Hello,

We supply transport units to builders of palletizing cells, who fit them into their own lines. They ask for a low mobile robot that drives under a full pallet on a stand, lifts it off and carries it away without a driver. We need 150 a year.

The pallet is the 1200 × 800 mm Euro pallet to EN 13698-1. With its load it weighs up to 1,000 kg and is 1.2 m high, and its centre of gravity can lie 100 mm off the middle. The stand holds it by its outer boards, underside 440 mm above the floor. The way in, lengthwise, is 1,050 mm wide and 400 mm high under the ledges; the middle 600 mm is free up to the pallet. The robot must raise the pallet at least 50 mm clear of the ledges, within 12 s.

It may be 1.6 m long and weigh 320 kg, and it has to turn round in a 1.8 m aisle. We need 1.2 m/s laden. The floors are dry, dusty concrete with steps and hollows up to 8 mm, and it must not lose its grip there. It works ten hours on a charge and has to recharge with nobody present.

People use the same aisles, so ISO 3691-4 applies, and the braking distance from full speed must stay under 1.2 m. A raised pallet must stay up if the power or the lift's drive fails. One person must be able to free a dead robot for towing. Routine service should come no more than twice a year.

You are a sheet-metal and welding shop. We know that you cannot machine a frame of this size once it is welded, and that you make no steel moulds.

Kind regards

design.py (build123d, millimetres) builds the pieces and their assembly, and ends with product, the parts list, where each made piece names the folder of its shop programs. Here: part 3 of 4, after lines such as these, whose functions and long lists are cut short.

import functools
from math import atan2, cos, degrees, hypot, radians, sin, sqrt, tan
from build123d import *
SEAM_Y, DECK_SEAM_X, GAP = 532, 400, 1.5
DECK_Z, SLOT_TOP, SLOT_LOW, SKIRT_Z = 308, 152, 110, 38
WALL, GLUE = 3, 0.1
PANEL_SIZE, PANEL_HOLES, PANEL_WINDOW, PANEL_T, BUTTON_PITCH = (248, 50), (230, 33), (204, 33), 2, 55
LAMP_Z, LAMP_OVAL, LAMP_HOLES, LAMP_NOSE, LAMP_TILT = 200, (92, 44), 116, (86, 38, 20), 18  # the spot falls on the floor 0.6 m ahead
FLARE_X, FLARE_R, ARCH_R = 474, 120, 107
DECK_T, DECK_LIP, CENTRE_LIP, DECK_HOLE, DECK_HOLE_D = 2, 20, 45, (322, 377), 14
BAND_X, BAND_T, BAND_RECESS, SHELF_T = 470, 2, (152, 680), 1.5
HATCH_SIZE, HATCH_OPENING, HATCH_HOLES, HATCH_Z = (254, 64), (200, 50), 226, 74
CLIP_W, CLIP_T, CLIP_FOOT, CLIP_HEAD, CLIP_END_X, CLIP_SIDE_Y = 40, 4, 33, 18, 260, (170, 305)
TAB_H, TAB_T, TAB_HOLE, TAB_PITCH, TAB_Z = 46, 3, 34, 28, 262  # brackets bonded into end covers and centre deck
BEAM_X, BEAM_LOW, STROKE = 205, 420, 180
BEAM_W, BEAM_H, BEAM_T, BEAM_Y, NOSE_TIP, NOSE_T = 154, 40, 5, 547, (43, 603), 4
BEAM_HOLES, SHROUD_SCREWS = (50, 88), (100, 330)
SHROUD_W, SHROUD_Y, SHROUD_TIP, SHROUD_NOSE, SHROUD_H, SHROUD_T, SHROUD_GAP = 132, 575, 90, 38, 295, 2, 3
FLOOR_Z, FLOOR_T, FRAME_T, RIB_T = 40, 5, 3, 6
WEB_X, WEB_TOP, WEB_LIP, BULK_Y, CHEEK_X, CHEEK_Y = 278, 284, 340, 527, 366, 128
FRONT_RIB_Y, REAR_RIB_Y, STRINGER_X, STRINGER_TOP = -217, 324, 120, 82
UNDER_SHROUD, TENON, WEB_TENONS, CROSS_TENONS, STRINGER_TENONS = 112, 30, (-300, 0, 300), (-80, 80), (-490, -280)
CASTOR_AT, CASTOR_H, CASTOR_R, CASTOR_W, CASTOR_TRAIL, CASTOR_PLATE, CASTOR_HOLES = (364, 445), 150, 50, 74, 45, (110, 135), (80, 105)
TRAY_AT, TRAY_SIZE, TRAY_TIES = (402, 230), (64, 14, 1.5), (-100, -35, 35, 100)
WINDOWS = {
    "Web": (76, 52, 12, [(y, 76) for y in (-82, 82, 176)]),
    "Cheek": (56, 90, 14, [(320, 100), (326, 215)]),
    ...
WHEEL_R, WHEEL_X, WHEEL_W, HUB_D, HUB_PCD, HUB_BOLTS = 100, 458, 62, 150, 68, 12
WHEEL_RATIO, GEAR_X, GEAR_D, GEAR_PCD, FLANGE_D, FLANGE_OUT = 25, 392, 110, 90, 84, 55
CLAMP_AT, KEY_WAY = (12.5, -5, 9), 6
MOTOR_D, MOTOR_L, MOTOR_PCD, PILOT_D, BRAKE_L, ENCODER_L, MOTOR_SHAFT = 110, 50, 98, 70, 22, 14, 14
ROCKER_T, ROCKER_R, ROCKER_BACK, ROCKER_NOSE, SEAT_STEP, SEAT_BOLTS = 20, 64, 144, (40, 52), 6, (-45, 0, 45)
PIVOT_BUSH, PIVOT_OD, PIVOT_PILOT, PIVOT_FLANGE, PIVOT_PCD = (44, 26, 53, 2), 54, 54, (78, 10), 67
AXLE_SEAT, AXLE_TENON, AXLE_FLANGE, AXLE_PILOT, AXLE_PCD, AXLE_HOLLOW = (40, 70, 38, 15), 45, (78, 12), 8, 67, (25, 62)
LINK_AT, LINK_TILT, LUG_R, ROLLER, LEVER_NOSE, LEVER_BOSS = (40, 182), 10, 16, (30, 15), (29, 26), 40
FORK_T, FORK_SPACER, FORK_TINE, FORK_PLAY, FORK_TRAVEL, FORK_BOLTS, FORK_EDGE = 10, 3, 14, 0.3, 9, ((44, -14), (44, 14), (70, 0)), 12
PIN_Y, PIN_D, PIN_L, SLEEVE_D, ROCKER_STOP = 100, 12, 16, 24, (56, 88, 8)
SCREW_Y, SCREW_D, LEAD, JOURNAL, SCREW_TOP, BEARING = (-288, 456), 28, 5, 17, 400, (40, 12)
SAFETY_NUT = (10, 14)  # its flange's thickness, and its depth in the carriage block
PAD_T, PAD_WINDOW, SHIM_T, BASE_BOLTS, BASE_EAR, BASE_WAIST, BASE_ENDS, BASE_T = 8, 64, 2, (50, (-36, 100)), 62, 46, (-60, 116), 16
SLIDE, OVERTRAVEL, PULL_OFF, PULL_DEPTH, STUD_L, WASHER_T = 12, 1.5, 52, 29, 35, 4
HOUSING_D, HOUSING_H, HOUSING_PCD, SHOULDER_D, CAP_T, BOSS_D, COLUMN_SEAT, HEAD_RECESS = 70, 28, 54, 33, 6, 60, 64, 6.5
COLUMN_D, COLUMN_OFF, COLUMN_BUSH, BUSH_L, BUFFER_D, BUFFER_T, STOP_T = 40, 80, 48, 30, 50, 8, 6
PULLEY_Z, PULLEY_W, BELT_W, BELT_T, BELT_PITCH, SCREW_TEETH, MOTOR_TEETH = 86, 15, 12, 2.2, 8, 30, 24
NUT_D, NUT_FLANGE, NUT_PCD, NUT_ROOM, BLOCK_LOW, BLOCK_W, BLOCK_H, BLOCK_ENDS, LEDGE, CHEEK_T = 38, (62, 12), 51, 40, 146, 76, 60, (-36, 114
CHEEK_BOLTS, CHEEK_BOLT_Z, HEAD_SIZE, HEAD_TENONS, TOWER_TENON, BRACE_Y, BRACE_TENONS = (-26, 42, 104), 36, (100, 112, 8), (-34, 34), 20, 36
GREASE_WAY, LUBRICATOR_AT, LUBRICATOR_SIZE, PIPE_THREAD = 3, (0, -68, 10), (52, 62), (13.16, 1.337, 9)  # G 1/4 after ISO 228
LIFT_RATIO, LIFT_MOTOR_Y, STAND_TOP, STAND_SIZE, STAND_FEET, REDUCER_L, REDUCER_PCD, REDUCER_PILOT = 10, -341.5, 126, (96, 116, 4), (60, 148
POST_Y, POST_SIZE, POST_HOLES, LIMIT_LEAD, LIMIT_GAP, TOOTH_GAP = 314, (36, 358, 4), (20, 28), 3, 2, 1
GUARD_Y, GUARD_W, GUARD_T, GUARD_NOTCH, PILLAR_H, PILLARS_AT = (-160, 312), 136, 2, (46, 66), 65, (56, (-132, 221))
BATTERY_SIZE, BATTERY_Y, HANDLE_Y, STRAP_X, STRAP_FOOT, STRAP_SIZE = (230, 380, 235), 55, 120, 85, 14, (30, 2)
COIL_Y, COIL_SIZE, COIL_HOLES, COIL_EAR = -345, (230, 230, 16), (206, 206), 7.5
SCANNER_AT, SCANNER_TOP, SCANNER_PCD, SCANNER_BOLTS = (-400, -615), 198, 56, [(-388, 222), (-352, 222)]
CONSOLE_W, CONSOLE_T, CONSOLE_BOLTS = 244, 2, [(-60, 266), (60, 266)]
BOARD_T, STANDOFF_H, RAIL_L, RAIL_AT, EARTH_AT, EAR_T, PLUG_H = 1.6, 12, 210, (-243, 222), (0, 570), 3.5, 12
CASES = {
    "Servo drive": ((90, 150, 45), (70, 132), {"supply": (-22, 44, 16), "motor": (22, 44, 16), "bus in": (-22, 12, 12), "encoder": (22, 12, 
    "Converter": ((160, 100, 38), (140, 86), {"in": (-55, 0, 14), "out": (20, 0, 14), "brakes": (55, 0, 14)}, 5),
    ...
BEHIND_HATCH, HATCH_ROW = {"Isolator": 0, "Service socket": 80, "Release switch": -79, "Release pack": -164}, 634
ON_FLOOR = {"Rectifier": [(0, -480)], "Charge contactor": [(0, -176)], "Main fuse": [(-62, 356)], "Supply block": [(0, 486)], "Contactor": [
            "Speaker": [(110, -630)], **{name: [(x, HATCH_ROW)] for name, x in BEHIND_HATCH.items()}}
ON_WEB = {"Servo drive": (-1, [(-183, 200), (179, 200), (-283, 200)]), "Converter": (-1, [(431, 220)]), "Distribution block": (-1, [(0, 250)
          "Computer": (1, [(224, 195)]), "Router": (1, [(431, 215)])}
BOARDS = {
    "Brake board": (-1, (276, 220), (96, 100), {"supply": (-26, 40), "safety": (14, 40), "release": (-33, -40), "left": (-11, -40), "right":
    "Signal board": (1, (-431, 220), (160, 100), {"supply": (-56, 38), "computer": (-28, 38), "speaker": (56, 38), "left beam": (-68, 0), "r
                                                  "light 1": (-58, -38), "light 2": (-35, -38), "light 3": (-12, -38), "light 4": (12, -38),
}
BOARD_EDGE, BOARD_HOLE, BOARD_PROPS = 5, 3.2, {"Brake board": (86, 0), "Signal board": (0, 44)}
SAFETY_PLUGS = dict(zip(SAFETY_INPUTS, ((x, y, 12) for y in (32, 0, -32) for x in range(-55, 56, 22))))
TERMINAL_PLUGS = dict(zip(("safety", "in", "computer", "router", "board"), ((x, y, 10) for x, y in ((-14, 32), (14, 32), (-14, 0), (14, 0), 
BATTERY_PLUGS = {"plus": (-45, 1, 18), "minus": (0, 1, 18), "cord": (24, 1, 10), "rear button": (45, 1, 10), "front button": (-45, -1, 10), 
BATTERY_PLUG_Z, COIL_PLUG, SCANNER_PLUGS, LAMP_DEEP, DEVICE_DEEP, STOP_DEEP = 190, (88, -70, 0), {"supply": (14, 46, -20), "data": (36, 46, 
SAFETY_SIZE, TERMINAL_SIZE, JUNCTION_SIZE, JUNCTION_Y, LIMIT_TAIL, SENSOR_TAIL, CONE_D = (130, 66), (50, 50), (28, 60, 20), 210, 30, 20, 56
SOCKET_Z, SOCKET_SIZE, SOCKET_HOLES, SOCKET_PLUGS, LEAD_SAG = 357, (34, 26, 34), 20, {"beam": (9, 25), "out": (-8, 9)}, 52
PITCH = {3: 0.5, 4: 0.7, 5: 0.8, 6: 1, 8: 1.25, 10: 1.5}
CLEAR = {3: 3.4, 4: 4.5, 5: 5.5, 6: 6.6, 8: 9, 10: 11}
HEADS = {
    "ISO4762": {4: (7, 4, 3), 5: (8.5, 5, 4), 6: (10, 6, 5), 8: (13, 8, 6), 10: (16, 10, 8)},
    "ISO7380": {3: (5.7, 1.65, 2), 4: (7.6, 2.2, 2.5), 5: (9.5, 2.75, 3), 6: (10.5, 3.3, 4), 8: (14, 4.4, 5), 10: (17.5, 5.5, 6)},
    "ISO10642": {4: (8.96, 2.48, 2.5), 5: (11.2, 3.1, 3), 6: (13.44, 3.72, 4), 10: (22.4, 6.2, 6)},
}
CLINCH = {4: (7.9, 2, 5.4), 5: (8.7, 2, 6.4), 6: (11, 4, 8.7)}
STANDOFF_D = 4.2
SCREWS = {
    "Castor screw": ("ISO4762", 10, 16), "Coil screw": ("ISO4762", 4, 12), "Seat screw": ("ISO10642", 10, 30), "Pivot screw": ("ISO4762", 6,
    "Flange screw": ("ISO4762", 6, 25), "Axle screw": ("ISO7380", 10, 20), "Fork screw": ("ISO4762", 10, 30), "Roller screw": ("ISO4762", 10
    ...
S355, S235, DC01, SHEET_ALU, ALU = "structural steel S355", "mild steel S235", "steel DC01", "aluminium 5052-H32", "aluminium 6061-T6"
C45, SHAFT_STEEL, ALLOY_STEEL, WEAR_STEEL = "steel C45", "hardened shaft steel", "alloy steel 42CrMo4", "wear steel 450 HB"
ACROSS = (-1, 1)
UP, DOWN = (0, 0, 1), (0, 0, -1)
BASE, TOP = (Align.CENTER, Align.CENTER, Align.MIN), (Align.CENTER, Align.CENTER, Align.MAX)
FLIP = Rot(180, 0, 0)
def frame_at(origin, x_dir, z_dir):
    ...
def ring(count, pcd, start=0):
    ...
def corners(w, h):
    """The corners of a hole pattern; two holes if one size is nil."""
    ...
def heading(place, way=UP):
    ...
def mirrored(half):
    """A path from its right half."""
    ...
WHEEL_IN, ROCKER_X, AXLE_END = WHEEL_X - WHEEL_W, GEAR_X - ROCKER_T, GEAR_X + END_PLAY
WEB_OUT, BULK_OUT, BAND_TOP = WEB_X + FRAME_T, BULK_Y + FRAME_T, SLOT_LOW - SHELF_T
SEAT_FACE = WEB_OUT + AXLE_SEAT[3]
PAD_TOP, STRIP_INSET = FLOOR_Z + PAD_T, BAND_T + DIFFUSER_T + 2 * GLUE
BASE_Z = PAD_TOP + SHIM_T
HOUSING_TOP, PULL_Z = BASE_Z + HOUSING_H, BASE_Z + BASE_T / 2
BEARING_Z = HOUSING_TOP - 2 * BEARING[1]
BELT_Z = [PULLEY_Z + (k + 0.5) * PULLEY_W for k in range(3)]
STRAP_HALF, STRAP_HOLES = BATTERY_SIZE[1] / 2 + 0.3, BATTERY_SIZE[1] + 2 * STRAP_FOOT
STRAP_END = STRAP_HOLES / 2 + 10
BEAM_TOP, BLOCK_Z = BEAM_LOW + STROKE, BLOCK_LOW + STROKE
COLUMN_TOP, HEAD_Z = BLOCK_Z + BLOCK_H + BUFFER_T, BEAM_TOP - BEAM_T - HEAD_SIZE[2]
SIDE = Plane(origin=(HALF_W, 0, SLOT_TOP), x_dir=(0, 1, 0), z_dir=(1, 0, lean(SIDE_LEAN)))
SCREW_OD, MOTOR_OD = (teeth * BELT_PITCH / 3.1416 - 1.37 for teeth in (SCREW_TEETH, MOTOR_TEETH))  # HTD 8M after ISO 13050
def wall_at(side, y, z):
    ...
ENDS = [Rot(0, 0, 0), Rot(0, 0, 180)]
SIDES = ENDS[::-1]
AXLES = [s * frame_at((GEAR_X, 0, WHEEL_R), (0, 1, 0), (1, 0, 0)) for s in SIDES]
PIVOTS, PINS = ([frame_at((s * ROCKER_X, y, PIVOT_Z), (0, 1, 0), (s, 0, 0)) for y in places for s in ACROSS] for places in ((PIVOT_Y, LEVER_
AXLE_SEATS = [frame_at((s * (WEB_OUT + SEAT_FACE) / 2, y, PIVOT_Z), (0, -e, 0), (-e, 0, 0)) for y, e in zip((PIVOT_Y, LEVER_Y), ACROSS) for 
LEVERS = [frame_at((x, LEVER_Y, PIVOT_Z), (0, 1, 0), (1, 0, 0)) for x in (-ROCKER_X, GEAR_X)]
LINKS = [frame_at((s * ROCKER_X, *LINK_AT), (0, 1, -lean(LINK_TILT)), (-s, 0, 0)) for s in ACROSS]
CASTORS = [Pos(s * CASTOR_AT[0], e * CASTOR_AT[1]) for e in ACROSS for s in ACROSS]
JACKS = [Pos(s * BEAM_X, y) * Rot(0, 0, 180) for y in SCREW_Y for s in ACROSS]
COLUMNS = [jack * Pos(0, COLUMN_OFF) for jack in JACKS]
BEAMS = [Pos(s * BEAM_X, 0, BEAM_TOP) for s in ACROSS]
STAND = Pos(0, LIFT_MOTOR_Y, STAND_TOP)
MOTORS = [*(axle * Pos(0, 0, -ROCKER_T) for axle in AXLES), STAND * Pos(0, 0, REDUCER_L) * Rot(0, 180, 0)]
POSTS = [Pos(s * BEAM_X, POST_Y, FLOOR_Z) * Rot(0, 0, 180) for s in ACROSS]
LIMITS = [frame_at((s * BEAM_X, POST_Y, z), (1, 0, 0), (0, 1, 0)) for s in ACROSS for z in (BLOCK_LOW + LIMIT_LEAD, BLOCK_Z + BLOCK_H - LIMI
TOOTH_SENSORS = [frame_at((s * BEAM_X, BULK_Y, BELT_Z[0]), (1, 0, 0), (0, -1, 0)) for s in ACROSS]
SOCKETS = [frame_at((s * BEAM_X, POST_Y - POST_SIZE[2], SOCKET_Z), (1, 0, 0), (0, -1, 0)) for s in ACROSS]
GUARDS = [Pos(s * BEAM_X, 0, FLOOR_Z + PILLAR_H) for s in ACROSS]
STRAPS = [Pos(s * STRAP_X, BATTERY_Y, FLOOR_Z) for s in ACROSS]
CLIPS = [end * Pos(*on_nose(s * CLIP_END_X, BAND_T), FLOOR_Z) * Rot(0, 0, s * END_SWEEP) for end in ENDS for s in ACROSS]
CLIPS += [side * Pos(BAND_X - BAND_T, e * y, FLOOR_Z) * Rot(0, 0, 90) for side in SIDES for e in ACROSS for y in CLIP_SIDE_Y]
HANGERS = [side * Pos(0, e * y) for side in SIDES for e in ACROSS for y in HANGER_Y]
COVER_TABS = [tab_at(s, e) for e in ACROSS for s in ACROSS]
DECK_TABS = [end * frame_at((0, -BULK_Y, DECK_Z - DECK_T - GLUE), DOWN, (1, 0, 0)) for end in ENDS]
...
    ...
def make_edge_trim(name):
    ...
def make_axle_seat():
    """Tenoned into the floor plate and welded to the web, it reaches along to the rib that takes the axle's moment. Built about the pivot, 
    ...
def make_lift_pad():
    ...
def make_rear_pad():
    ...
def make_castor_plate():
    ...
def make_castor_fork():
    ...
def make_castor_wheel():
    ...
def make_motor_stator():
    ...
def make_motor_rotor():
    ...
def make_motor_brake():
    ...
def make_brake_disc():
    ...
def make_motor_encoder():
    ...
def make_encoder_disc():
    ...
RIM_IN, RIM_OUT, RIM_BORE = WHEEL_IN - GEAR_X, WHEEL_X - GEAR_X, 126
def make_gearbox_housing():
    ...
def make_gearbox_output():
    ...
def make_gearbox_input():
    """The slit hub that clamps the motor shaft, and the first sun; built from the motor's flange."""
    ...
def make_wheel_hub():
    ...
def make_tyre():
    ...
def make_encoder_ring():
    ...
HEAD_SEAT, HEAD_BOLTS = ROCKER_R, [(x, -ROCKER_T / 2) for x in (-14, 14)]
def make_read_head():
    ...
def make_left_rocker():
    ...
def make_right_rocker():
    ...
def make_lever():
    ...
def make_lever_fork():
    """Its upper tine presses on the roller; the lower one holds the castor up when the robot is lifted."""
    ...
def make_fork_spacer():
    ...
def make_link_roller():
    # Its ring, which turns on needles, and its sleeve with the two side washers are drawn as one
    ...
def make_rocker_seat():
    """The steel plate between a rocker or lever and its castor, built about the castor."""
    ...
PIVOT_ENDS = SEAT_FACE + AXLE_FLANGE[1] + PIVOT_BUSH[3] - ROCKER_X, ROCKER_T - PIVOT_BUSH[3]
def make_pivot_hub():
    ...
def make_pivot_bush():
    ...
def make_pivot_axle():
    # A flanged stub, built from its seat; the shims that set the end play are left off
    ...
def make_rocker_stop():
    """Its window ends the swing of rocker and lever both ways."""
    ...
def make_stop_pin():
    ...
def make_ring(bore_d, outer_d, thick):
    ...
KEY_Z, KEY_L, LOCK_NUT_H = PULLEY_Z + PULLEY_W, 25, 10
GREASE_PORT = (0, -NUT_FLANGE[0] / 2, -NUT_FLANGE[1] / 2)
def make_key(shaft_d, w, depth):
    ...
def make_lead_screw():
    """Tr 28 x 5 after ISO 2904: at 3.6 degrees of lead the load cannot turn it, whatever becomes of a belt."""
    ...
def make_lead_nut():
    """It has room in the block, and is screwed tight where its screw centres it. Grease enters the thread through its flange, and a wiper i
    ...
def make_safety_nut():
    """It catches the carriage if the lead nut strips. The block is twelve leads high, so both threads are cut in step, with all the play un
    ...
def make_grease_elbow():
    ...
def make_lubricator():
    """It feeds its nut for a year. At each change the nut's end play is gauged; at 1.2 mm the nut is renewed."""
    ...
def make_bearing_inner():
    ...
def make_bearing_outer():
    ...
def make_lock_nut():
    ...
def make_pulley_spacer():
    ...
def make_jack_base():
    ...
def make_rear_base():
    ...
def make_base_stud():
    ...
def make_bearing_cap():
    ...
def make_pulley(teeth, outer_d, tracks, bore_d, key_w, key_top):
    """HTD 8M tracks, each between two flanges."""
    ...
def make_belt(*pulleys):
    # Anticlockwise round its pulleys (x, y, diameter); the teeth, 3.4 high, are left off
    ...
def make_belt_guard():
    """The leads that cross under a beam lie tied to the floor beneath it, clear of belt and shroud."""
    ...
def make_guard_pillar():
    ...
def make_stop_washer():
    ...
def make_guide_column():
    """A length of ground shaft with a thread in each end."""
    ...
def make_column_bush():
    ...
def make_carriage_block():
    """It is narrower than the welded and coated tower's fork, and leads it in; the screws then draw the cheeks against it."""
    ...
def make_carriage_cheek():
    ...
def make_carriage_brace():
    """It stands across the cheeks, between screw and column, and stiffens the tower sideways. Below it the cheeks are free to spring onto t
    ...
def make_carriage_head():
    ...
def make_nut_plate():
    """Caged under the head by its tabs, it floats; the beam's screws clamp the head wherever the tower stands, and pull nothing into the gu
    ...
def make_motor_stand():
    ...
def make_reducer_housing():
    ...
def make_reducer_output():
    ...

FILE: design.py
def make_switch_post():
    wide, high, t = POST_SIZE
    with BuildPart() as post:
        with BuildSketch(Plane.YZ):
            add(folded([(0, high), (0, 0), (POST_HOLES[1] + 10, 0)], t))
        extrude(amount=wide / 2, both=True)
        bore(level(POST_BOLTS, t), CLEAR[5], t)
        bore([(0, 0, at.position.Z - FLOOR_Z) for at in LIMITS[:2]], 12.5, t, (0, 1, 0))
        bore([(x, 0, SOCKET_Z - FLOOR_Z) for x, _ in corners(SOCKET_HOLES, 0)], 4, t, (0, 1, 0))
    return post.part


LIMIT_NOSE, TOOTH_NOSE = SCREW_Y[1] - BLOCK_ENDS[1] - LIMIT_GAP - POST_Y, BULK_Y - SCREW_Y[1] - SCREW_OD / 2 - TOOTH_GAP


def make_limit_switch():
    """It senses the carriage block without touching it; the drive creeps the last millimetres by its encoder."""
    with BuildPart() as switch:
        revolve(profile((0, LIMIT_NOSE), (11, LIMIT_NOSE), (12, LIMIT_NOSE - 0.5), (12, -24), (8, -24), (8, -LIMIT_TAIL), (0, -LIMIT_TAIL)))
    return switch.part


def make_tooth_sensor():
    """It counts the teeth of a rear pulley, the last of its train: a belt that breaks or jumps stops the lift."""
    with BuildPart() as sensor:
        revolve(profile((0, TOOTH_NOSE), (8, TOOTH_NOSE), (8, TOOTH_NOSE - 5), (12, TOOTH_NOSE - 6), (12, -24), (8, -24), (8, -LIMIT_TAIL), (0, -LIMIT_TAIL)))
    return sensor.part


# Electrics
def case_plugs(name):
    """Where each plug stands on a unit, and the way they all look."""
    (_, h, deep), _, plugs, _ = CASES[name]
    if name in BEHIND_HATCH:
        return {label: (x, -h / 2, z) for label, (x, z, _) in plugs.items()}, (0, -1, 0)
    return {label: (x, y, deep) for label, (x, y, _) in plugs.items()}, UP


def make_case(name):
    (w, h, deep), holes, plugs, fins = CASES[name]
    body = (w, holes[1] - 14) if holes[1] > h - 20 else (holes[0] - 14, h)
    (spots, way), face = case_plugs(name), Plane(origin=(0, h / 2, HATCH_Z - FLOOR_Z), x_dir=(1, 0, 0), z_dir=(0, 1, 0))
    with BuildPart() as case:
        with BuildSketch():
            RectangleRounded(w, h, 4)
            pierce(corners(*holes), CLEAR[4])
        extrude(amount=EAR_T)
        with BuildSketch():
            RectangleRounded(*body, 3)
        extrude(amount=deep)
        if fins:
            with Locations(*[(s * body[0] / 2, 0, EAR_T + (k + 0.7) * (deep - EAR_T - 2) / fins) for s in ACROSS for k in range(fins)]):
                Box(12, h, 2.5, mode=Mode.SUBTRACT)
        for label, (*_, d) in plugs.items():
            plug(spots[label], d, way)
        if name == "Router":  # two stub antennas, behind the plastic side panel
            with Locations(*[Plane(origin=(s * 42, body[1] / 2, 14), z_dir=(0, 1, 0)) for s in ACROSS]):
                Cylinder(4.5, 30, align=BASE)
        if name == "Speaker":  # its cone sounds down through the floor plate
            Cone(CONE_D / 2, 10, 12, align=BASE, mode=Mode.SUBTRACT)
        if name in ("Isolator", "Release switch"):  # a turning handle with an eye for a padlock, or a key
            dial, grip = (44, 10) if name == "Isolator" else (24, 2)
            with Locations(face):
                Cylinder(dial / 2, 4, align=BASE)
                Box(dial - 4, grip, 19, align=BASE)
            bore([face.from_local_coords((0, -grip, 12))], 7, 2 * grip)
        if name == "Service socket":
            with Locations(face):
                Box(36, 16, 20, align=TOP, mode=Mode.SUBTRACT)
    return case.part

def make_battery():
    w, length, high = BATTERY_SIZE
    with BuildPart() as pack:
        Box(w, length, high, align=BASE)
        fillet(pack.edges().filter_by(Axis.X), 5)
        with Locations(*[(s * STRAP_X + e * (STRAP_SIZE[0] / 2 + 4.5), 0, high) for s in ACROSS for e in ACROSS]):
            Box(8, length - 40, 4, align=BASE)  # ribs that locate it under the straps
        with Locations(*[(0, e * HANDLE_Y, high) for e in ACROSS]):
            Box(100, 80, 20, align=TOP, mode=Mode.SUBTRACT)
        for e in ACROSS:  # two handles, each over a well for the fingers
            with BuildSketch(Plane.XZ.offset(e * HANDLE_Y)):
                add(folded(mirrored([(50, high + 14), (50, high)]), 8, [6, 6]))
            extrude(amount=10, both=True)
        for x, end, d in BATTERY_PLUGS.values():
            plug((x, end * length / 2, BATTERY_PLUG_Z), d, (0, end, 0))
    return pack.part


def make_battery_strap():
    (wide, t), half, high = STRAP_SIZE, STRAP_HALF, BATTERY_SIZE[2]
    with BuildPart() as strap:
        with BuildSketch(Plane.YZ):
            add(folded(mirrored([(half, high), (half, 0), (STRAP_END, 0)]), t))
        extrude(amount=wide / 2, both=True)
        bore(level(corners(0, STRAP_HOLES), t), CLEAR[5], t)
    return strap.part


def make_charging_coil():
    with BuildPart() as coil:
        with BuildSketch():
            RectangleRounded(*COIL_SIZE[:2], 14)
            pierce(corners(*COIL_HOLES), CLEAR[4])
        extrude(amount=-COIL_SIZE[2])
        bore(level(corners(*COIL_HOLES), -COIL_EAR), 8, COIL_SIZE[2])
        plug(COIL_PLUG, 18)
    return coil.part


def make_earth_strap():
    z = FLOOR_Z - FLOOR_T
    with BuildPart() as strap:
        with BuildSketch(Plane.YZ):
            add(folded([(60, 3), (44, 3), (14, z), (-10, z)], 2, [6, 6]))
        extrude(amount=10, both=True)
        bore([(0, 0, z)], CLEAR[5], 2)
    return strap.part


def make_rail():
    """35 x 7.5 top-hat rail after EN 60715."""
    with BuildPart() as rail:
        with BuildSketch(Plane.YZ):
            add(folded(mirrored([(13.5, 0), (13.5, 6.5), (17.5, 6.5)]), 1, [0.8] * 4))
        extrude(amount=RAIL_L / 2, both=True)
        bore(level(corners(RAIL_L - 16, 0), 1), CLEAR[4], 1)
    return rail.part


def make_rail_module(w, deep, plugs):
    """It snaps over the lips of the rail."""
    with BuildPart() as module:
        with BuildSketch(Plane.YZ):
            Polygon(*mirrored([(17.55, 7.5), (17.55, 6.45), (17, 6.45), (17.8, 4.5), (19, 4.5), (19, 14), (21, 14), (21, 4.5), (48, 4.5), (48, deep)]), align=None)
        extrude(amount=w / 2, both=True)
        for x, y, d in plugs.values():
            plug((x, y, deep), d)
    return module.part


def make_board(name):
    with BuildPart() as board:
        with BuildSketch():
            RectangleRounded(*BOARDS[name][2], 2)
            pierce(board_holes(name), BOARD_HOLE)
        extrude(amount=BOARD_T)
    return board.part


def make_brake_board():
    return make_board("Brake board")


def make_signal_board():
    return make_board("Signal board")


# Standard fasteners.
@functools.cache
def make_screw(standard, d, length):
    wide, high, key = HEADS[standard][d]
    shank = [(0, -length), (d - 1, -length), (d, 0.5 - length)]
    head = {"ISO4762": [(d, 0), (wide, 0), (wide, 0.9 * high), (0.9 * wide, high), (0, high)],
            "ISO7380": [(d, 0), (wide, 0), (wide, 0.15 * high), (0.88 * wide, 0.45 * high), (0.68 * wide, 0.8 * high), (0.45 * wide, high), (0, high)],
            "ISO10642": [(d, -high), (wide, 0), (0, 0)]}[standard]
    with BuildPart() as screw:
        revolve(profile(*shank, *head))
        with BuildSketch(Plane.XY.offset(head[-1][1])):
            RegularPolygon(key / 2, 6, major_radius=False)
        extrude(amount=-0.6 * high, mode=Mode.SUBTRACT)
    return screw.part


def make_nut(d, flats, high):
    with BuildPart() as nut:
        with BuildSketch():
            RegularPolygon(flats / 2, 6, major_radius=False)
            pierce([(0, 0)], d)
        extrude(amount=high)
    return nut.part


def make_clinch_nut(d):
    wide, high, shank = CLINCH[d]
    with BuildPart() as nut:
        revolve(profile((d, -0.9), (shank, -0.9), (shank, 0), (wide, 0), (wide, high), (d, high)))
    return nut.part


# The assembly. Every piece's places are kept, so that its copies can be named below.
PLACES = {}


def copies(name, piece, places):
    PLACES[name] = list(places)
    return [at * piece for at in PLACES[name]]


def screws(name, *groups):
    return copies(name, make_screw(*SCREWS[name]), [at for group in groups for at in group])


def on(places, points=((0, 0),), z=0.0, turn=Rot(0, 0, 0)):
    """Points of a group, at height z, in each of the group's places."""
    return [at * Pos(*p) * Pos(0, 0, z) * turn for at in places for p in points]


def every(*names):
    return [f"{name}-{k + 1}" for name in names for k in range(len(PLACES[name]))]


def share(k, of, *names):
    """The copies that belong to group k of so many alike."""
    return [copy for name in names for copy in every(name)[k * len(PLACES[name]) // of:(k + 1) * len(PLACES[name]) // of]]


def place_of(copy):
    name, _, number = copy.rpartition("-")
    return PLACES[name][int(number) - 1]


def rounded(vector):
    return [round(v, 3) + 0.0 for v in vector]


def put(names, way=UP, travel=400):
    return {"put": [names] if isinstance(names, str) else list(names), "from": rounded(way), "travel": travel}


def along_axis(names, travel=None, way=UP):
    """A step for each direction in which these copies go in along their own axes."""
    steps = {}
    for copy in names:
        steps.setdefault((tuple(rounded(heading(place_of(copy), way))), travel or SCREWS[copy.rpartition("-")[0]][2] + 4), []).append(copy)
    return [put(some, *how) for how, some in steps.items()]


def group(name, steps, way=None, travel=400):
    return [{"group": name, "steps": steps}] + ([put("@" + name, way, travel)] if way else [])


def tapped(d, points, z0, z1, pitch=None, male=False):
    return [{"male": male, "d": d, "pitch": pitch or PITCH[d], "from": rounded((*p, z0)), "to": rounded((*p, z1))} for p in points]


def port_thread(length, male):
    return [{"male": male, "d": 6, "pitch": PITCH[6], "from": rounded(GREASE_PORT), "to": rounded(Vector(GREASE_PORT) + Vector(0, length, 0))}]


def made(material, finish):
    return {"material": material, "finish": finish}


def bought(what, finish, grams, material=None, threads=None):
    return {"bought": what, "finish": finish, "grams": grams} | ({"material": material} if material else {}) | ({"threads": threads} if threads else {})


if __name__ == "__main__":
    ORIGIN, AXIS = [Pos(0, 0, 0)], [(0, 0)]
    TO_FRONT, TO_BACK = Rot(90, 0, 0), Rot(-90, 0, 0)
    BLOCKS, DECKS = on(JACKS, z=BLOCK_Z), on(SIDES, z=DECK_Z)
    BUTTONS = [on(PANELS, [(x, 0)], PANEL_T) for x in BUTTON_X]
    TABS, HANGER_SPOTS = COVER_TABS + DECK_TABS, on(HANGERS, [(DECK_HOLE[0], 0)], WEB_TOP)
    CHEEKS, BULKHEADS = on(SIDES, corners(0, 2 * CHEEK_Y + FRAME_T)), on(ENDS, [(0, -BULK_Y - FRAME_T / 2)], turn=TO_FRONT)
    BUSH_PAIR = [(0, 0, 0), (0, 0, BUSH_L)]
    BOARD_POSTS = [at for name in BOARDS for at in on([board_at(name)], board_holes(name), -FRAME_T)]
    STUBS, AXLE_ENDS, PILLARS = on(PIVOTS, z=SEAT_FACE - ROCKER_X), on(PIVOTS, z=AXLE_END - ROCKER_X), on(GUARDS, PILLAR_SPOTS)
    ROCKER_SEATS = [at * Pos(0, 0, CASTOR_H) * side for at, side in zip(CASTORS, SIDES * 2)]
    FLAT = [Rot(0, turn, 0) for turn in (0, 180)]
    SHORT_RUN = (BEAM_X, SCREW_Y[0] - LIFT_MOTOR_Y)
    STAND_FLOOR = [Pos(0, LIFT_MOTOR_Y)]
    assembly = Compound(children=[
        *copies("Floor plate", make_floor_plate(), ORIGIN),  # Floor plate
        *copies("Front rib", make_front_rib(), ORIGIN),  # Front rib
        *copies("Rear rib", make_rear_rib(), ORIGIN),  # Rear rib
        *copies("Stringer", make_stringer(), on(ORIGIN, corners(2 * STRINGER_X + RIB_T, 0))),  # Stringer
        *copies("Power web", make_power_web(), SIDES[:1]),  # Power web
        *copies("Signal web", make_signal_web(), SIDES[1:]),  # Signal web
        *copies("Bulkhead", make_bulkhead(), ENDS),  # Bulkhead
        *copies("Wheel cheek", make_wheel_cheek(), CHEEKS),  # Wheel cheek
        *copies("Rocker stop", make_rocker_stop(), on(ORIGIN, corners(2 * CHEEK_X - ROCKER_STOP[2], 0))),  # Rocker stop
        *copies("Axle seat", make_axle_seat(), AXLE_SEATS),  # Axle seat
        *copies("Cable tray", make_cable_tray(), on(SIDES, [(TRAY_AT[0], 0)], TRAY_AT[1])),  # Cable tray
        *copies("Lift pad", make_lift_pad(), [at * Pos(0, 0, FLOOR_Z + PAD_T / 2) * side for at, side in zip(JACKS, FLAT)]),  # Lift pad
        *copies("Rear pad", make_rear_pad(), [at * Pos(0, 0, FLOOR_Z + PAD_T / 2) * side for at, side in zip(JACKS[2:], FLAT)]),  # Rear pad
        *copies("Frame nut", make_clinch_nut(6), on(DECK_SPOTS[:2] + HANGER_SPOTS[:4] + DECK_SPOTS[2:] + HANGER_SPOTS[4:], z=-FRAME_T, turn=FLIP)),  # Frame nut
        *copies("Power web nut", make_clinch_nut(4), on(web_bolts(-1), z=-FRAME_T, turn=FLIP)),  # Power web nut
        *copies("Signal web nut", make_clinch_nut(4), on(web_bolts(1), z=-FRAME_T, turn=FLIP)),  # Signal web nut
        *copies("Bulkhead nut", make_clinch_nut(5), on(BULKHEADS, SCANNER_BOLTS + CONSOLE_BOLTS, -FRAME_T / 2, FLIP)),  # Bulkhead nut
        *copies("Web trim", make_edge_trim("Web"), on([wall_at(s, *p) for s in ACROSS for p in WINDOWS["Web"][3]], z=-FRAME_T / 2)),  # Web trim
        *copies("Cheek trim", make_edge_trim("Cheek"), on(on(CHEEKS, turn=TO_FRONT), WINDOWS["Cheek"][3])),  # Cheek trim
        *copies("Tray trim", make_edge_trim("Tray"), on(on(CHEEKS, turn=TO_FRONT), WINDOWS["Tray"][3])),  # Tray trim
        *copies("Middle trim", make_edge_trim("Middle"), on(BULKHEADS, WINDOWS["Middle"][3])),  # Middle trim
        *copies("Corner trim", make_edge_trim("Corner"), on(BULKHEADS, WINDOWS["Corner"][3])),  # Corner trim
        *copies("Standoff", make_ring(3, STANDOFF_D, STANDOFF_H), BOARD_POSTS),  # Standoff
        *copies("Castor plate", make_castor_plate(), CASTORS),  # Castor plate
        *copies("Castor fork", make_castor_fork(), CASTORS),  # Castor fork
        *copies("Castor wheel", make_castor_wheel(), [at * Pos(0, CASTOR_TRAIL, CASTOR_R) * Rot(0, s * 90, 0) for at in CASTORS for s in ACROSS]),  # Castor wheel
        *screws("Castor screw", on(CASTORS, corners(*CASTOR_HOLES), CASTOR_H - 6, FLIP)),  # Castor screw
        *copies("Pivot axle", make_pivot_axle(), STUBS),  # Pivot axle
        *screws("Flange screw", on(STUBS, AXLE_BOLTS, AXLE_FLANGE[1])),  # Flange screw
        *screws("Axle screw", on(AXLE_ENDS, z=STOP_T)),  # Axle screw
        *copies("Left rocker", make_left_rocker(), AXLES[:1]),  # Left rocker
        *copies("Right rocker", make_right_rocker(), AXLES[1:]),  # Right rocker
        *copies("Link roller", make_link_roller(), LINKS),  # Link roller
        *screws("Roller screw", on(LINKS, z=ROLLER[1])),  # Roller screw
        *copies("Lever", make_lever(), LEVERS),  # Lever
        *copies("Fork spacer", make_fork_spacer(), LINKS),  # Fork spacer
        *copies("Lever fork", make_lever_fork(), on(LINKS, z=FORK_SPACER)),  # Lever fork
        *screws("Fork screw", on(LINKS, FORK_BOLTS, FORK_SPACER + FORK_T)),  # Fork screw
        *copies("Pivot hub", make_pivot_hub(), PIVOTS),  # Pivot hub
        *copies("Pivot bush", make_pivot_bush(), [at * Pos(0, 0, z) * turn for at in PIVOTS for z, turn in zip(PIVOT_ENDS, FLAT[::-1])]),  # Pivot bush
        *screws("Pivot screw", on(PIVOTS, ring(6, PIVOT_PCD), ROCKER_T)),  # Pivot screw
        *copies("Rocker seat", make_rocker_seat(), ROCKER_SEATS),  # Rocker seat
        *screws("Seat screw", on(ROCKER_SEATS, [(GEAR_X - ROCKER_T / 2 - CASTOR_AT[0], y) for y in SEAT_BOLTS], turn=FLIP)),  # Seat screw
        *copies("Stop pin", make_stop_pin(), on(PINS, turn=FLIP)),  # Stop pin
        *copies("Stop sleeve", make_ring(PIN_D, SLEEVE_D, PIN_L), on(PINS, turn=FLIP)),  # Stop sleeve
        *copies("Gearbox housing", make_gearbox_housing(), AXLES),  # Gearbox housing
        *copies("Gearbox output", make_gearbox_output(), AXLES),  # Gearbox output
        *copies("Gearbox input", make_gearbox_input(), MOTORS[:2]),  # Gearbox input
        *screws("Gearbox screw", on(AXLES, ring(6, GEAR_PCD), 7 - ROCKER_T, FLIP)),  # Gearbox screw
        *copies("Motor stator", make_motor_stator(), MOTORS),  # Motor stator
        *copies("Motor rotor", make_motor_rotor(), MOTORS),  # Motor rotor
        *copies("Motor brake", make_motor_brake(), MOTORS),  # Motor brake
        *copies("Brake disc", make_brake_disc(), MOTORS),  # Brake disc
        *copies("Motor encoder", make_motor_encoder(), MOTORS),  # Motor encoder
        *copies("Encoder disc", make_encoder_disc(), MOTORS),  # Encoder disc
        *screws("Motor screw", on(MOTORS, ring(4, MOTOR_PCD, 45), -MOTOR_L, FLIP)),  # Motor screw
        *screws("Clamp screw", on(MOTORS, [CLAMP_AT], turn=TO_FRONT)),  # Clamp screw
        *copies("Wheel hub", make_wheel_hub(), AXLES),  # Wheel hub
        *copies("Tyre", make_tyre(), AXLES),  # Tyre
        *screws("Hub screw", on(AXLES, ring(HUB_BOLTS, HUB_PCD), RIM_OUT - 1)),  # Hub screw
        *copies("Encoder ring", make_encoder_ring(), AXLES),  # Encoder ring
        *copies("Read head", make_read_head(), AXLES),  # Read head
        *screws("Read head screw", on(AXLES, [(x, HEAD_SEAT + 12, z) for x, z in HEAD_BOLTS], turn=TO_BACK)),  # Read head screw
        *copies("Lead screw", make_lead_screw(), JACKS),  # Lead screw
        *copies("Lead nut", make_lead_nut(), BLOCKS),  # Lead nut
        *copies("Safety nut", make_safety_nut(), on(BLOCKS, z=BLOCK_H)),  # Safety nut
        *copies("Grease elbow", make_grease_elbow(), BLOCKS),  # Grease elbow
        *copies("Lubricator", make_lubricator(), on(BLOCKS, [LUBRICATOR_AT])),  # Lubricator
        *copies("Screw key", make_key(JOURNAL, 5, 3), JACKS),  # Screw key
        *copies("Screw pulley", make_pulley(SCREW_TEETH, SCREW_OD, 3, JOURNAL, 5, JOURNAL / 2 + 2.3), JACKS),  # Screw pulley
        *copies("Pulley spacer", make_pulley_spacer(), JACKS),  # Pulley spacer
        *copies("Bearing inner ring", make_bearing_inner(), on(JACKS, [(0, 0, 0), (0, 0, BEARING[1])], BEARING_Z)),  # Bearing inner ring
        *copies("Bearing outer ring", make_bearing_outer(), on(JACKS, [(0, 0, 0), (0, 0, BEARING[1])], BEARING_Z)),  # Bearing outer ring
        *copies("Lock nut", make_lock_nut(), on(JACKS, z=BEARING_Z)),  # Lock nut
        *copies("Jack base", make_jack_base(), JACKS[:2]),  # Jack base
        *copies("Rear base", make_rear_base(), JACKS[2:]),  # Rear base
        *copies("Base stud", make_base_stud(), on(STUDS, z=PAD_TOP)),  # Base stud
        *copies("Base shim", make_ring(8.4, 23, SHIM_T), on(STUDS, z=PAD_TOP)),  # Base shim
        *copies("Base washer", make_ring(8.4, 23, WASHER_T), on(STUDS, z=BASE_Z + BASE_T)),  # Base washer
        *copies("Base nut", make_nut(8, 13, 6.8), on(STUDS, z=BASE_Z + BASE_T + WASHER_T)),  # Base nut
        *screws("Tension screw", [wall_at(s, SCREW_Y[0] - PULL_OFF, PULL_Z) for s in ACROSS]),  # Tension screw
        *screws("Rear tension screw", [Pos(s * BEAM_X, BULK_OUT, PULL_Z) * TO_BACK for s in ACROSS]),  # Rear tension screw
        *copies("Bearing cap", make_bearing_cap(), on(JACKS, z=HOUSING_TOP)),  # Bearing cap
        *screws("Housing screw", on(JACKS, ring(4, HOUSING_PCD, 45), HOUSING_TOP + CAP_T)),  # Housing screw
        *copies("Guide column", make_guide_column(), COLUMNS),  # Guide column
        *copies("Foot buffer", make_ring(COLUMN_D - 0.8, BUFFER_D, BLOCK_LOW - UNDER_SHROUD), on(COLUMNS, z=UNDER_SHROUD)),  # Foot buffer
        *copies("Lift buffer", make_ring(COLUMN_D - 0.8, BUFFER_D, BUFFER_T), on(COLUMNS, z=COLUMN_TOP - BUFFER_T)),  # Lift buffer
        *copies("Stop washer", make_stop_washer(), on(COLUMNS, z=COLUMN_TOP) + AXLE_ENDS),  # Stop washer
        *screws("Column screw", on(COLUMNS, z=BASE_Z + HEAD_RECESS, turn=FLIP), on(COLUMNS, z=COLUMN_TOP + STOP_T)),  # Column screw
        *copies("Motor stand", make_motor_stand(), [STAND]),  # Motor stand
        *copies("Reducer housing", make_reducer_housing(), [STAND]),  # Reducer housing
        *copies("Reducer output", make_reducer_output(), [STAND]),  # Reducer output
        *copies("Reducer input", make_gearbox_input(), MOTORS[2:]),  # Reducer input
        *screws("Reducer screw", on([STAND], ring(4, REDUCER_PCD), -STAND_SIZE[2], FLIP)),  # Reducer screw
        *copies("Reducer key", make_key(20, 6, 3.5), STAND_FLOOR),  # Reducer key
        *copies("Motor pulley", make_pulley(MOTOR_TEETH, MOTOR_OD, 2, 20, 6, 12.8), STAND_FLOOR),  # Motor pulley
        *copies("Pulley washer", make_ring(6.4, 26, 2), on(STAND_FLOOR, z=PULLEY_Z, turn=FLIP)),  # Pulley washer
        *screws("Pulley screw", on(STAND_FLOOR, z=PULLEY_Z - 2, turn=FLIP)),  # Pulley screw
        *copies("Short belt", make_belt((0, 0, MOTOR_OD), (hypot(*SHORT_RUN), 0, SCREW_OD)), [Pos(0, LIFT_MOTOR_Y, z) * Rot(0, 0, degrees(atan2(SHORT_RUN[1], s * BEAM_X))) for s, z in zip(ACROSS, BELT_Z)]),  # Short belt
        *copies("Long belt", make_belt((0, SCREW_Y[0], SCREW_OD), (0, SCREW_Y[1], SCREW_OD)), on(ORIGIN, corners(2 * BEAM_X, 0), BELT_Z[2])),  # Long belt
        *copies("Belt guard", make_belt_guard(), GUARDS),  # Belt guard
        *copies("Guard pillar", make_guard_pillar(), on(PILLARS, z=-PILLAR_H)),  # Guard pillar
        *screws("Guard screw", on(PILLARS, z=GUARD_T)),  # Guard screw
        *copies("Switch post", make_switch_post(), POSTS),  # Switch post
        *copies("Limit switch", make_limit_switch(), LIMITS),  # Limit switch
        *copies("Beam socket", make_beam_socket(), SOCKETS),  # Beam socket
        *screws("Socket screw", on(SOCKETS, corners(SOCKET_HOLES, 0), EAR_T)),  # Socket screw
        *copies("Tooth sensor", make_tooth_sensor(), TOOTH_SENSORS),  # Tooth sensor
        *copies("Switch nut", make_nut(12, 18, 6), on(LIMITS, [(0, 0, 0), (0, 0, -POST_SIZE[2] - 6)]) + on(TOOTH_SENSORS, [(0, 0, 0), (0, 0, -FRAME_T - 6)])),  # Switch nut
        *copies("Carriage block", make_carriage_block(), BLOCKS),  # Carriage block
        *copies("Column bush", make_column_bush(), on(COLUMNS, BUSH_PAIR, BLOCK_Z)),  # Column bush
        *screws("Nut screw", on(BLOCKS, ring(4, NUT_PCD, 45), BLOCK_H + SAFETY_NUT[0])),  # Nut screw
        *copies("Carriage cheek", make_carriage_cheek(), on(BLOCKS, corners(BLOCK_W + CHEEK_T, 0))),  # Carriage cheek
        *copies("Carriage brace", make_carriage_brace(), on(BLOCKS, [(0, BRACE_Y)])),  # Carriage brace
        *copies("Carriage head", make_carriage_head(), on(JACKS, z=HEAD_Z)),  # Carriage head
        *copies("Nut plate", make_nut_plate(), on(JACKS, z=HEAD_Z)),  # Nut plate
        *screws("Cheek screw", [at * Pos(s * (BLOCK_W / 2 + CHEEK_T), y, CHEEK_BOLT_Z) * Rot(0, s * 90, 0) for at in BLOCKS for s in ACROSS for y in CHEEK_BOLTS]),  # Cheek screw
        *copies("Beam", make_beam(), BEAMS),  # Beam
        *copies("Beam nose", make_beam_nose(), [beam * end for beam in BEAMS for end in ENDS]),  # Beam nose
        *copies("Beam window", make_beam_window(), PLACES["Beam nose"]),  # Beam window
        *copies("Shroud half", make_shroud_half(), PLACES["Beam nose"]),  # Shroud half
        *copies("Shroud rib", make_shroud_rib(), on(PLACES["Beam nose"], [(0, -SHROUD_SCREWS[1] / 2)])),  # Shroud rib
        *copies("Shroud nut", make_clinch_nut(4), on(BEAMS, corners(*SHROUD_SCREWS), -BEAM_T - SHROUD_T, FLIP)),  # Shroud nut
        *screws("Shroud screw", on(BEAMS, corners(*SHROUD_SCREWS))),  # Shroud screw
        *screws("Beam screw", on(BEAMS, BEAM_BOLTS)),  # Beam screw
        *copies("Pallet sensor", make_pallet_sensor(), EYES),  # Pallet sensor
        *copies("Sensor nut", make_nut(18, 24, 4), on(EYES, z=-SHROUD_T, turn=FLIP)),  # Sensor nut
        *copies("Sensor junction", make_sensor_junction(), on(BEAMS, [(0, JUNCTION_Y)], -BEAM_T)),  # Sensor junction
        *copies("Battery", make_battery(), [Pos(0, BATTERY_Y, FLOOR_Z)]),  # Battery
        *copies("Battery strap", make_battery_strap(), STRAPS),  # Battery strap
        *screws("Foot screw", on([STAND], corners(*STAND_FEET), FLOOR_Z + STAND_SIZE[2] - STAND_TOP), on(POSTS, POST_BOLTS, POST_SIZE[2])),  # Foot screw
        *screws("Strap screw", on(STRAPS, corners(0, STRAP_HOLES), STRAP_SIZE[1]), on(ORIGIN, [EARTH_AT], FLOOR_Z - FLOOR_T - 2, FLIP)),  # Strap screw
        *copies("Charging coil", make_charging_coil(), [Pos(0, COIL_Y, FLOOR_Z - FLOOR_T)]),  # Charging coil
        *screws("Coil screw", on(PLACES["Charging coil"], corners(*COIL_HOLES), -COIL_EAR, FLIP)),  # Coil screw
        *copies("Earth strap", make_earth_strap(), [Pos(*EARTH_AT)]),  # Earth strap
        *copies("Servo drive", make_case("Servo drive"), UNITS["Servo drive"]),  # Servo drive
        *copies("Converter", make_case("Converter"), UNITS["Converter"]),  # Converter
        *copies("Computer", make_case("Computer"), UNITS["Computer"]),  # Computer

        *copies("Router", make_case("Router"), UNITS["Router"]),  # Router
        *copies("Rectifier", make_case("Rectifier"), UNITS["Rectifier"]),  # Rectifier
        *copies("Charge contactor", make_case("Charge contactor"), UNITS["Charge contactor"]),  # Charge contactor
        *copies("Main fuse", make_case("Main fuse"), UNITS["Main fuse"]),  # Main fuse
        *copies("Isolator", make_case("Isolator"), UNITS["Isolator"]),  # Isolator
        *copies("Supply block", make_case("Supply block"), UNITS["Supply block"]),  # Supply block
        *copies("Contactor", make_case("Contactor"), UNITS["Contactor"]),  # Contactor
        *copies("Precharge relay", make_case("Precharge relay"), UNITS["Precharge relay"]),  # Precharge relay
        *copies("Distribution block", make_case("Distribution block"), UNITS["Distribution block"]),  # Distribution block
        *copies("Brake chopper", make_case("Brake chopper"), UNITS["Brake chopper"]),  # Brake chopper
        *copies("Service socket", make_case("Service socket"), UNITS["Service socket"]),  # Service socket
        *copies("Release switch", make_case("Release switch"), UNITS["Release switch"]),  # Release switch
        *copies("Release pack", make_case("Release pack"), UNITS["Release pack"]),  # Release pack
        *copies("Speaker", make_case("Speaker"), UNITS["Speaker"]),  # Speaker
        *screws("Unit screw", on(unit_bolts(ON_FLOOR), z=EAR_T)),  # Unit screw
        *screws("Web screw", on(unit_bolts(ON_WEB), z=EAR_T)),  # Web screw
        *copies("Rail", make_rail(), [RAIL]),  # Rail
        *copies("Safety controller", make_rail_module(*SAFETY_SIZE, SAFETY_PLUGS), [RAIL * Pos(26, 0)]),  # Safety controller
        *copies("Terminal block", make_rail_module(*TERMINAL_SIZE, TERMINAL_PLUGS), [RAIL * Pos(-66, 0)]),  # Terminal block
        *copies("Brake board", make_brake_board(), on([board_at("Brake board")], z=STANDOFF_H - FRAME_T)),  # Brake board
        *copies("Signal board", make_signal_board(), on([board_at("Signal board")], z=STANDOFF_H - FRAME_T)),  # Signal board
        *screws("Board screw", on(BOARD_POSTS, z=STANDOFF_H + BOARD_T)),  # Board screw
        *copies("Front bumper", make_front_bumper(), ENDS[:1]),  # Front bumper
        *copies("Rear bumper", make_rear_bumper(), ENDS[1:]),  # Rear bumper
        *copies("Side bumper", make_side_bumper(), [side * frame_at((BAND_X - BAND_T, e * (SEAM_Y - GAP / 2 + ARCH_R) / 2, (SKIRT_Z + BAND_TOP) / 2), (0, 1, 0), (1, 0, 0)) for side in SIDES for e in ACROSS]),  # Side bumper
        *copies("Bumper clip", make_bumper_clip(), CLIPS),  # Bumper clip
        *screws("Clip screw", on(CLIPS, [(0, CLIP_FOOT)], CLIP_T)),  # Clip screw
        *copies("Diffuser", make_diffuser(), LIGHTS),  # Diffuser
        *copies("LED strip", make_led_strip(), LIGHTS),  # LED strip
        *copies("Hatch", make_hatch(), [HATCH]),  # Hatch
        *copies("Hatch nut", make_clinch_nut(6), on([HATCH], corners(HATCH_HOLES, 0), -BAND_T, FLIP)),  # Hatch nut
        *copies("Hatch washer", make_ring(6.4, 18, 1.6), on([HATCH], corners(HATCH_HOLES, 0), BAND_T)),  # Hatch washer
        *screws("Hatch screw", on(PLACES["Hatch washer"], z=1.6)),  # Hatch screw
        *copies("End shelf", make_end_shelf(), ENDS),  # End shelf
        *copies("Side shelf", make_side_shelf(), SIDES),  # Side shelf
        *copies("Mirrored shelf", make_mirrored_shelf(), SIDES),  # Mirrored shelf
        *screws("Shelf screw", on(CLIPS, [(0, CLIP_HEAD)], SLOT_LOW - FLOOR_Z)),  # Shelf screw
        *copies("Side panel", make_side_panel(), [side * SIDE.location for side in SIDES]),  # Side panel
        *copies("End cover", make_end_cover(), ENDS),  # End cover
        *copies("Flank window", make_flank_window(), [end * vent_at(s) for end in ENDS for s in ACROSS]),  # Flank window
        *copies("Cover bracket", make_cover_bracket(), TABS),  # Cover bracket
        *copies("Cover nut", make_clinch_nut(5), on(TABS, [(x, TAB_T, z) for x, _, z in TAB_HOLES], turn=TO_BACK)),  # Cover nut
        *screws("Cover screw", on(TABS, [(x, -FRAME_T, z) for x, _, z in TAB_HOLES], turn=TO_FRONT)),  # Cover screw
        *copies("Panel hanger", make_panel_hanger(), HANGERS),  # Panel hanger
        *screws("Hanger screw", on(HANGER_SPOTS, z=TAB_T)),  # Hanger screw
        *copies("Centre deck", make_centre_deck(), DECKS[1:]),  # Centre deck
        *copies("Side deck", make_side_deck(), DECKS),  # Side deck
        *copies("Deck boss", make_deck_boss(), DECK_SPOTS),  # Deck boss
        *screws("Deck screw", on(DECK_SPOTS, z=8)),  # Deck screw
        *copies("Scanner", make_scanner(), SCANNERS),  # Scanner
        *copies("Scanner bracket", make_scanner_bracket(), ENDS),  # Scanner bracket
        *screws("Scanner screw", on(SCANNERS, ring(3, SCANNER_PCD, 45), FRAME_T)),  # Scanner screw
        *copies("Console", make_console(), ENDS),  # Console
        *copies("Console nut", make_clinch_nut(4), on(PANELS, corners(*PANEL_HOLES), -WALL - CONSOLE_T, FLIP)),  # Console nut
        *screws("Bracket screw", on(BULKHEADS, SCANNER_BOLTS, 1.5 * FRAME_T), on(BULKHEADS, CONSOLE_BOLTS, FRAME_T / 2 + CONSOLE_T)),  # Bracket screw
        *copies("Spot lamp", make_spot_lamp(), LAMPS),  # Spot lamp
        *copies("Lamp lens", make_lamp_lens(), on(LAMPS, corners(40, 0), LAMP_NOSE[2] - 4)),  # Lamp lens
        *screws("Sheet screw", on(LAMPS, corners(LAMP_HOLES, 0), CONSOLE_T), on([RAIL], corners(RAIL_L - 16, 0), 1)),  # Sheet screw
        *copies("Control panel", make_control_panel(), PANELS),  # Control panel
        *screws("Panel screw", on(PANELS, corners(*PANEL_HOLES), PANEL_T)),  # Panel screw
        *copies("Data socket", make_data_socket(), BUTTONS[0]),  # Data socket
        *copies("Key switch", make_key_switch(), BUTTONS[1]),  # Key switch
        *copies("Power button", make_power_button(), BUTTONS[2]),  # Power button
        *copies("Reset button", make_reset_button(), BUTTONS[3]),  # Reset button
        *copies("Button nut", make_nut(22, 26, 4), on(PANELS, [(x, 0) for x in BUTTON_X], turn=FLIP)),  # Button nut
        *copies("Stop switch", make_stop_switch(), STOPS),  # Stop switch
        *copies("Stop button", make_stop_button(), STOPS),  # Stop button
        *copies("Stop nut", make_nut(22, 30, 5), on(STOPS, z=-WALL, turn=FLIP)),  # Stop nut
    ])

    WHITE, GREY, BLACK, STEEL = "#f2f1ee paint", "#b4b2aa paint", "black paint", "steel"
    MADE = {
        **dict.fromkeys(("Floor plate", "Front rib", "Rear rib", "Stringer", "Wheel cheek", "Rocker stop", "Axle seat", "Lift pad", "Rear pad", "Carriage cheek", "Carriage brace", "Carriage head"), made(S355, BLACK)),
        **dict.fromkeys(("Power web", "Signal web", "Bulkhead", "Motor stand", "Switch post", "Scanner bracket", "Battery strap"), made(S235, BLACK)),
        **dict.fromkeys(("End shelf", "Side shelf", "Mirrored shelf", "Console", "Cable tray"), made(DC01, BLACK)),
        **dict.fromkeys(("Beam", "Beam nose"), made(S235, "#c4c2ba paint")),
        **dict.fromkeys(("Front bumper", "Rear bumper", "Side bumper", "Hatch"), made(DC01, GREY)),
        **dict.fromkeys(("Cover bracket", "Panel hanger"), made(DC01, "zinc steel")),
        **dict.fromkeys(("Shroud half", "Shroud rib", "Centre deck", "Side deck", "Control panel"), made(SHEET_ALU, WHITE)),
        **dict.fromkeys(("End cover", "Side panel"), made("ABS", "#f2f1ee plastic")),
        **dict.fromkeys(("Pivot hub", "Jack base", "Rear base", "Carriage block"), made(ALU, "anodised aluminium")),
        **dict.fromkeys(("Left rocker", "Right rocker", "Lever", "Deck boss"), made(ALU, "black anodised aluminium")),
        **dict.fromkeys(("Rocker seat", "Fork spacer", "Bearing cap", "Stop washer"), made(S355, "zinc steel")),
        "Guide column": made(SHAFT_STEEL, STEEL), "Pivot axle": made(ALLOY_STEEL, "blackened steel"), "Lever fork": made(WEAR_STEEL, "blackened steel"),
        **dict.fromkeys(("Beam window", "Flank window"), made("acrylic", "#26282b plastic")),
        **dict.fromkeys(BOARDS, made("FR4", "green plastic")),
        "Nut plate": made(S355, "blackened steel"), "Pulley spacer": made(C45, "blackened steel"), "Bumper clip": made(S235, GREY),
        "Wheel hub": made(ALU, "#8a8d90 paint"), "Belt guard": made(SHEET_ALU, "aluminium"), "Diffuser": made("acrylic", "#ffffff plastic"),
    }
    MOTOR = "flat brushless servo motor 48 V 650 W 2.1 Nm at 3000 rpm, 3400 rpm at most, with 24 V 2.5 Nm spring brake and safety encoder"
    GEARBOX, REDUCER = "planetary wheel gearbox 25:1, size 110, taper roller output and lip seal", "planetary gearbox 10:1, size 80"
    LEAD_SCREW = "lead screw Tr 28 x 5 with bronze flange nut, grease port and wipers, ends machined and flange tapped to order"
    CASTOR, ANGULAR = "twin-wheel swivel castor 100 mm, 45 trail, polyurethane, 600 kg", "angular contact ball bearing 7203 B, sealed, 17 x 40 x 12"
    TYRE, LAMP, STOP = "polyurethane tread 200 x 62, 92 Shore A, cast on the hub", "blue LED spot lamp 24 V 6 W", "emergency stop switch 24 V 2 A, two opening contacts, 84 mm head"
    CLAMP_THREAD = [{"male": False, "d": 4, "pitch": PITCH[4], "from": [CLAMP_AT[0], 0.75, CLAMP_AT[2]], "to": [CLAMP_AT[0], 14, CLAMP_AT[2]]}]
    PANEL_THREAD = tapped(22, AXIS, 0, -18, 1, True)
    BOUGHT = {
        "Motor stator": bought(MOTOR, "#2a2c30 paint", 2100), "Motor rotor": bought(MOTOR, STEEL, 750), "Motor brake": bought(MOTOR, "zinc steel", 700), "Brake disc": bought(MOTOR, "#6b5a48 plastic", 60),
        "Motor encoder": bought(MOTOR, "#1f4f9a plastic", 60), "Encoder disc": bought(MOTOR, "aluminium", 10),
        "Gearbox housing": bought(GEARBOX, "blackened steel", 2100, threads=tapped(6, ring(6, GEAR_PCD), 0, 16)),
        "Gearbox output": bought(GEARBOX, STEEL, 1550, threads=tapped(6, ring(HUB_BOLTS, HUB_PCD), FLANGE_OUT, FLANGE_OUT - 12)), "Gearbox input": bought(GEARBOX, STEEL, 160, threads=CLAMP_THREAD),
        "Reducer housing": bought(REDUCER, "blackened steel", 1500, threads=tapped(6, ring(4, REDUCER_PCD), 0, 14) + tapped(5, ring(4, MOTOR_PCD, 45), REDUCER_L, REDUCER_L - 13)),
        "Reducer output": bought(REDUCER, STEEL, 700, threads=tapped(6, AXIS, PULLEY_Z + 1 - STAND_TOP, PULLEY_Z + 18 - STAND_TOP)), "Reducer input": bought(REDUCER, STEEL, 160, threads=CLAMP_THREAD),
        "Tyre": bought(TYRE, "#c9921f plastic", 980, "TPU"),
        **{f"{name} trim": bought(f"EPDM edge trim for 3 mm sheet, cut for a {w} x {h} window", "black rubber", (w + h) // 20, "rubber EPDM") for name, (w, h, _, _) in WINDOWS.items()},
        "Encoder ring": bought("magnetic encoder ring 130 x 147", "dark grey plastic", 40), "Read head": bought("magnetic encoder read head 24 V 1 W, two channels", "black plastic", 30),
        "Castor plate": bought(CASTOR, "blackened steel", 950), "Castor fork": bought(CASTOR, "blackened steel", 1250), "Castor wheel": bought(CASTOR, "#8a3324 plastic", 750),
        "Pivot bush": bought("flanged plain bush ISO 3547 40 x 44 x 26, steel-backed PTFE, dry running", STEEL, 60), "Column bush": bought("oil-filled bronze bush 40 x 48 x 30", "bronze", 140, "phosphor bronze"),
        "Link roller": bought("yoke track roller NATR 10 PP, 10 x 30 x 15, sealed", STEEL, 64),
        "Stop pin": bought("shoulder screw ISO 7379 12 x 16, M10", "blackened steel", 38, threads=tapped(10, AXIS, 0, -16, male=True)), "Stop sleeve": bought("polyurethane sleeve 12 x 24 x 16", "#d8b23a plastic", 7, "TPU"),
        "Foot buffer": bought("polyurethane buffer ring 40 x 50 x 34", "#d8b23a plastic", 30, "TPU"), "Lift buffer": bought("polyurethane buffer ring 40 x 50 x 8", "#d8b23a plastic", 7, "TPU"),
        "Lead screw": bought(LEAD_SCREW, STEEL, 1210, C45, tapped(JOURNAL, AXIS, BEARING_Z, BEARING_Z - LOCK_NUT_H - 1, 1, True)),
        "Lead nut": bought(LEAD_SCREW, "bronze", 480, "phosphor bronze", tapped(6, ring(4, NUT_PCD, 45), 0, -NUT_FLANGE[1]) + port_thread(8, False)),
        "Safety nut": bought("bronze safety nut Tr 28 x 5, thread with 1.5 mm of play, cut in step with the lead nut's, flange drilled and marked to order", "bronze", 280, "phosphor bronze"),
        "Grease elbow": bought("grease elbow M6 to G 1/4", "zinc steel", 45, threads=port_thread(6, True) + tapped(PIPE_THREAD[0], [LUBRICATOR_AT[:2]], LUBRICATOR_AT[2], LUBRICATOR_AT[2] - PIPE_THREAD[2] - 2, PIPE_THREAD[1])),
        "Lubricator": bought("single-point lubricator G 1/4, 60 cm3 of EP grease in 12 months", "#d9d6c8 plastic", 115, threads=tapped(PIPE_THREAD[0], AXIS, 0, -PIPE_THREAD[2], PIPE_THREAD[1], True)),
        "Bearing inner ring": bought(ANGULAR, STEEL, 28), "Bearing outer ring": bought(ANGULAR, STEEL, 37),
        "Lock nut": bought("slotted lock nut M17 x 1, 28 x 10, with locking pegs", "blackened steel", 30, threads=tapped(JOURNAL, AXIS, 0, -LOCK_NUT_H, 1)),
        "Screw key": bought("parallel key DIN 6885 A 5 x 5 x 25", STEEL, 5), "Reducer key": bought("parallel key DIN 6885 A 6 x 6 x 25", STEEL, 7),
        "Screw pulley": bought("HTD 8M pulley, 30 teeth, three 12 mm tracks, keyed bore 17", "aluminium", 470), "Motor pulley": bought("HTD 8M pulley, 24 teeth, two 12 mm tracks, keyed bore 20", STEEL, 520),
        "Short belt": bought("toothed belt HTD 640-8M-12, high-torque grade", "black rubber", 44, "rubber CR"), "Long belt": bought("toothed belt HTD 1728-8M-12, high-torque grade", "black rubber", 118, "rubber CR"),
        "Guard pillar": bought("spacer bolt M5 x 65, 8 across flats", "zinc steel", 27, threads=tapped(5, AXIS, 0, -6, male=True) + tapped(5, AXIS, PILLAR_H, PILLAR_H - 10)),
        "Limit switch": bought("inductive limit switch M12 24 V 200 mA, range 4 mm on all metals", "nickel", 25, threads=tapped(12, AXIS, LIMIT_NOSE, -24, 1, True)), "Switch nut": {"bought": "ISO4035 M12x1"},
        "Tooth sensor": bought("inductive tooth sensor M12 24 V 20 mA, for all metals", "nickel", 28, threads=tapped(12, AXIS, TOOTH_NOSE - 6, -24, 1, True)),
        "Pallet sensor": bought("photoelectric sensor M18 24 V 30 mA, side view", "black plastic", 25, threads=tapped(18, AXIS, 0, -20, 1, True)),
        "Sensor nut": bought("sensor nut M18 x 1", "black plastic", 2, threads=tapped(18, AXIS, 0, 4, 1)), "Sensor junction": bought("M12 junction box, two ways, adhesive base", "yellow plastic", 40),
        "Beam socket": bought("M12 coupling box, five poles, 24 V 4 A", "yellow plastic", 35),
        "Battery": bought("LiFePO4 battery 51.2 V 55 Ah, 100 A peak, with protection, thermistors, latching on/off input, charge permit output, charger bus and two handles", "#24508f paint", 28000),
        "Charging coil": bought("inductive charging receiver coil 3 kW, ferrite backed", "black plastic", 2600), "Rectifier": bought("charging rectifier 3 kW 58 V 55 A, set over CAN", "aluminium", 2800),
        "Charge contactor": bought("DC contactor 80 V 150 A, coil 48 V 2 W", "black plastic", 430),
        "Earth strap": bought("antistatic strap, conductive rubber", "black rubber", 5, "rubber"),
        "Servo drive": bought("servo drive 48 V 20 A, 40 A peak, with safe torque off", "#3b3f46 paint", 620), "Converter": bought("DC-DC converter 48 V to 24 V 15 A", "aluminium", 800),
        "Computer": bought("fanless computer 24 V 40 W", "#2a2c30 paint", 1500), "Router": bought("WLAN router and switch 24 V 6 W", "aluminium", 280),
        "Main fuse": bought("fuse holder with fuse 80 V 100 A", "black plastic", 140), "Isolator": bought("three-pole battery isolator 80 V 125 A, for a padlock", "#b3261e plastic", 450),
        "Supply block": bought("two-pole supply block 160 A with fuses of 63, 50 and 10 A", "grey plastic", 420), "Precharge relay": bought("precharge relay 80 V, coil 24 V 1 W, with resistor 10 ohm 50 W", "aluminium", 150),
        "Brake chopper": bought("brake chopper 60 V with resistor 1.5 ohm, 2.4 kW peak, 100 W", "aluminium", 650),
        "Release switch": bought("brake release key switch 24 V 2 A", "#e8c21a plastic", 90), "Release pack": bought("primary lithium battery pack 24 V 3 Ah, with protection and fuse", "black plastic", 210),
        "Contactor": bought("DC contactor 80 V 150 A, coil 24 V 2 W, with mirror contact", "black plastic", 430), "Distribution block": bought("two-pole distribution block 160 A with four 32 A fuses", "grey plastic", 300),
        "Service socket": bought("charging socket 80 V 50 A, with two opening plug contacts and CAN contacts", "#b3261e plastic", 130), "Speaker": bought("speaker 8 ohm 5 W", "black plastic", 130),
        "Rail": bought("top-hat rail EN 60715 35 x 7.5", "zinc steel", 65), "Safety controller": bought("safety controller 24 V 8 W, PL d, with speed monitor", "#e8c21a plastic", 650),
        "Terminal block": bought("fused terminal block 24 V 15 A", "grey plastic", 160),
        "Scanner": bought("safety laser scanner 275 deg 24 V 4 W", "#141416 plastic", 670, threads=tapped(5, ring(3, SCANNER_PCD, 45), 0, -9)),
        "Spot lamp": bought(LAMP, "black plastic", 260, threads=tapped(4, corners(LAMP_HOLES, 0), 0, -10)), "Lamp lens": bought(LAMP, "#5f9dff plastic", 8),
        "LED strip": bought("flexible RGB LED strip 24 V 4 W, potted in polyurethane", "white plastic", 25, "TPU"),
        "Data socket": bought("RJ45 panel socket 22 mm with cap", "black plastic", 25, threads=PANEL_THREAD), "Key switch": bought("key switch 22 mm 24 V 2 A with key", "chrome", 55, threads=PANEL_THREAD),
        "Power button": bought("push button 22 mm 24 V 2 A, stainless", "stainless steel", 35, threads=PANEL_THREAD), "Reset button": bought("lit push button 22 mm 24 V 2 A, green", "#0f6b3c plastic", 30, threads=PANEL_THREAD),
        "Button nut": bought("panel nut M22 x 1", "black plastic", 2, threads=tapped(22, AXIS, 0, 4, 1)), "Stop nut": bought("panel nut M22 x 1, 30 across flats", "black plastic", 3, threads=tapped(22, AXIS, 0, 5, 1)),
        "Stop switch": bought(STOP, "#e0b01c plastic", 70, threads=PANEL_THREAD), "Stop button": bought(STOP, "#c8201e plastic", 45),
        "Base washer": bought("heavy washer DIN 6340 M8", "blackened steel", 11), "Base shim": bought("laminated shim washer 8.4 x 23 x 2, peeled in 0.05 leaves", "stainless steel", 6),
        "Base stud": bought(f"stud DIN 938 M8 x {STUD_L}, 8.8", "zinc steel", 15, threads=tapped(8, AXIS, 0, -PAD_T, male=True) + tapped(8, AXIS, STUD_L - 22, STUD_L, male=True)),
        "Base nut": {"bought": "ISO4032 M8"}, "Pulley washer": bought("shaft end washer 6.4 x 26 x 2", "zinc steel", 8),
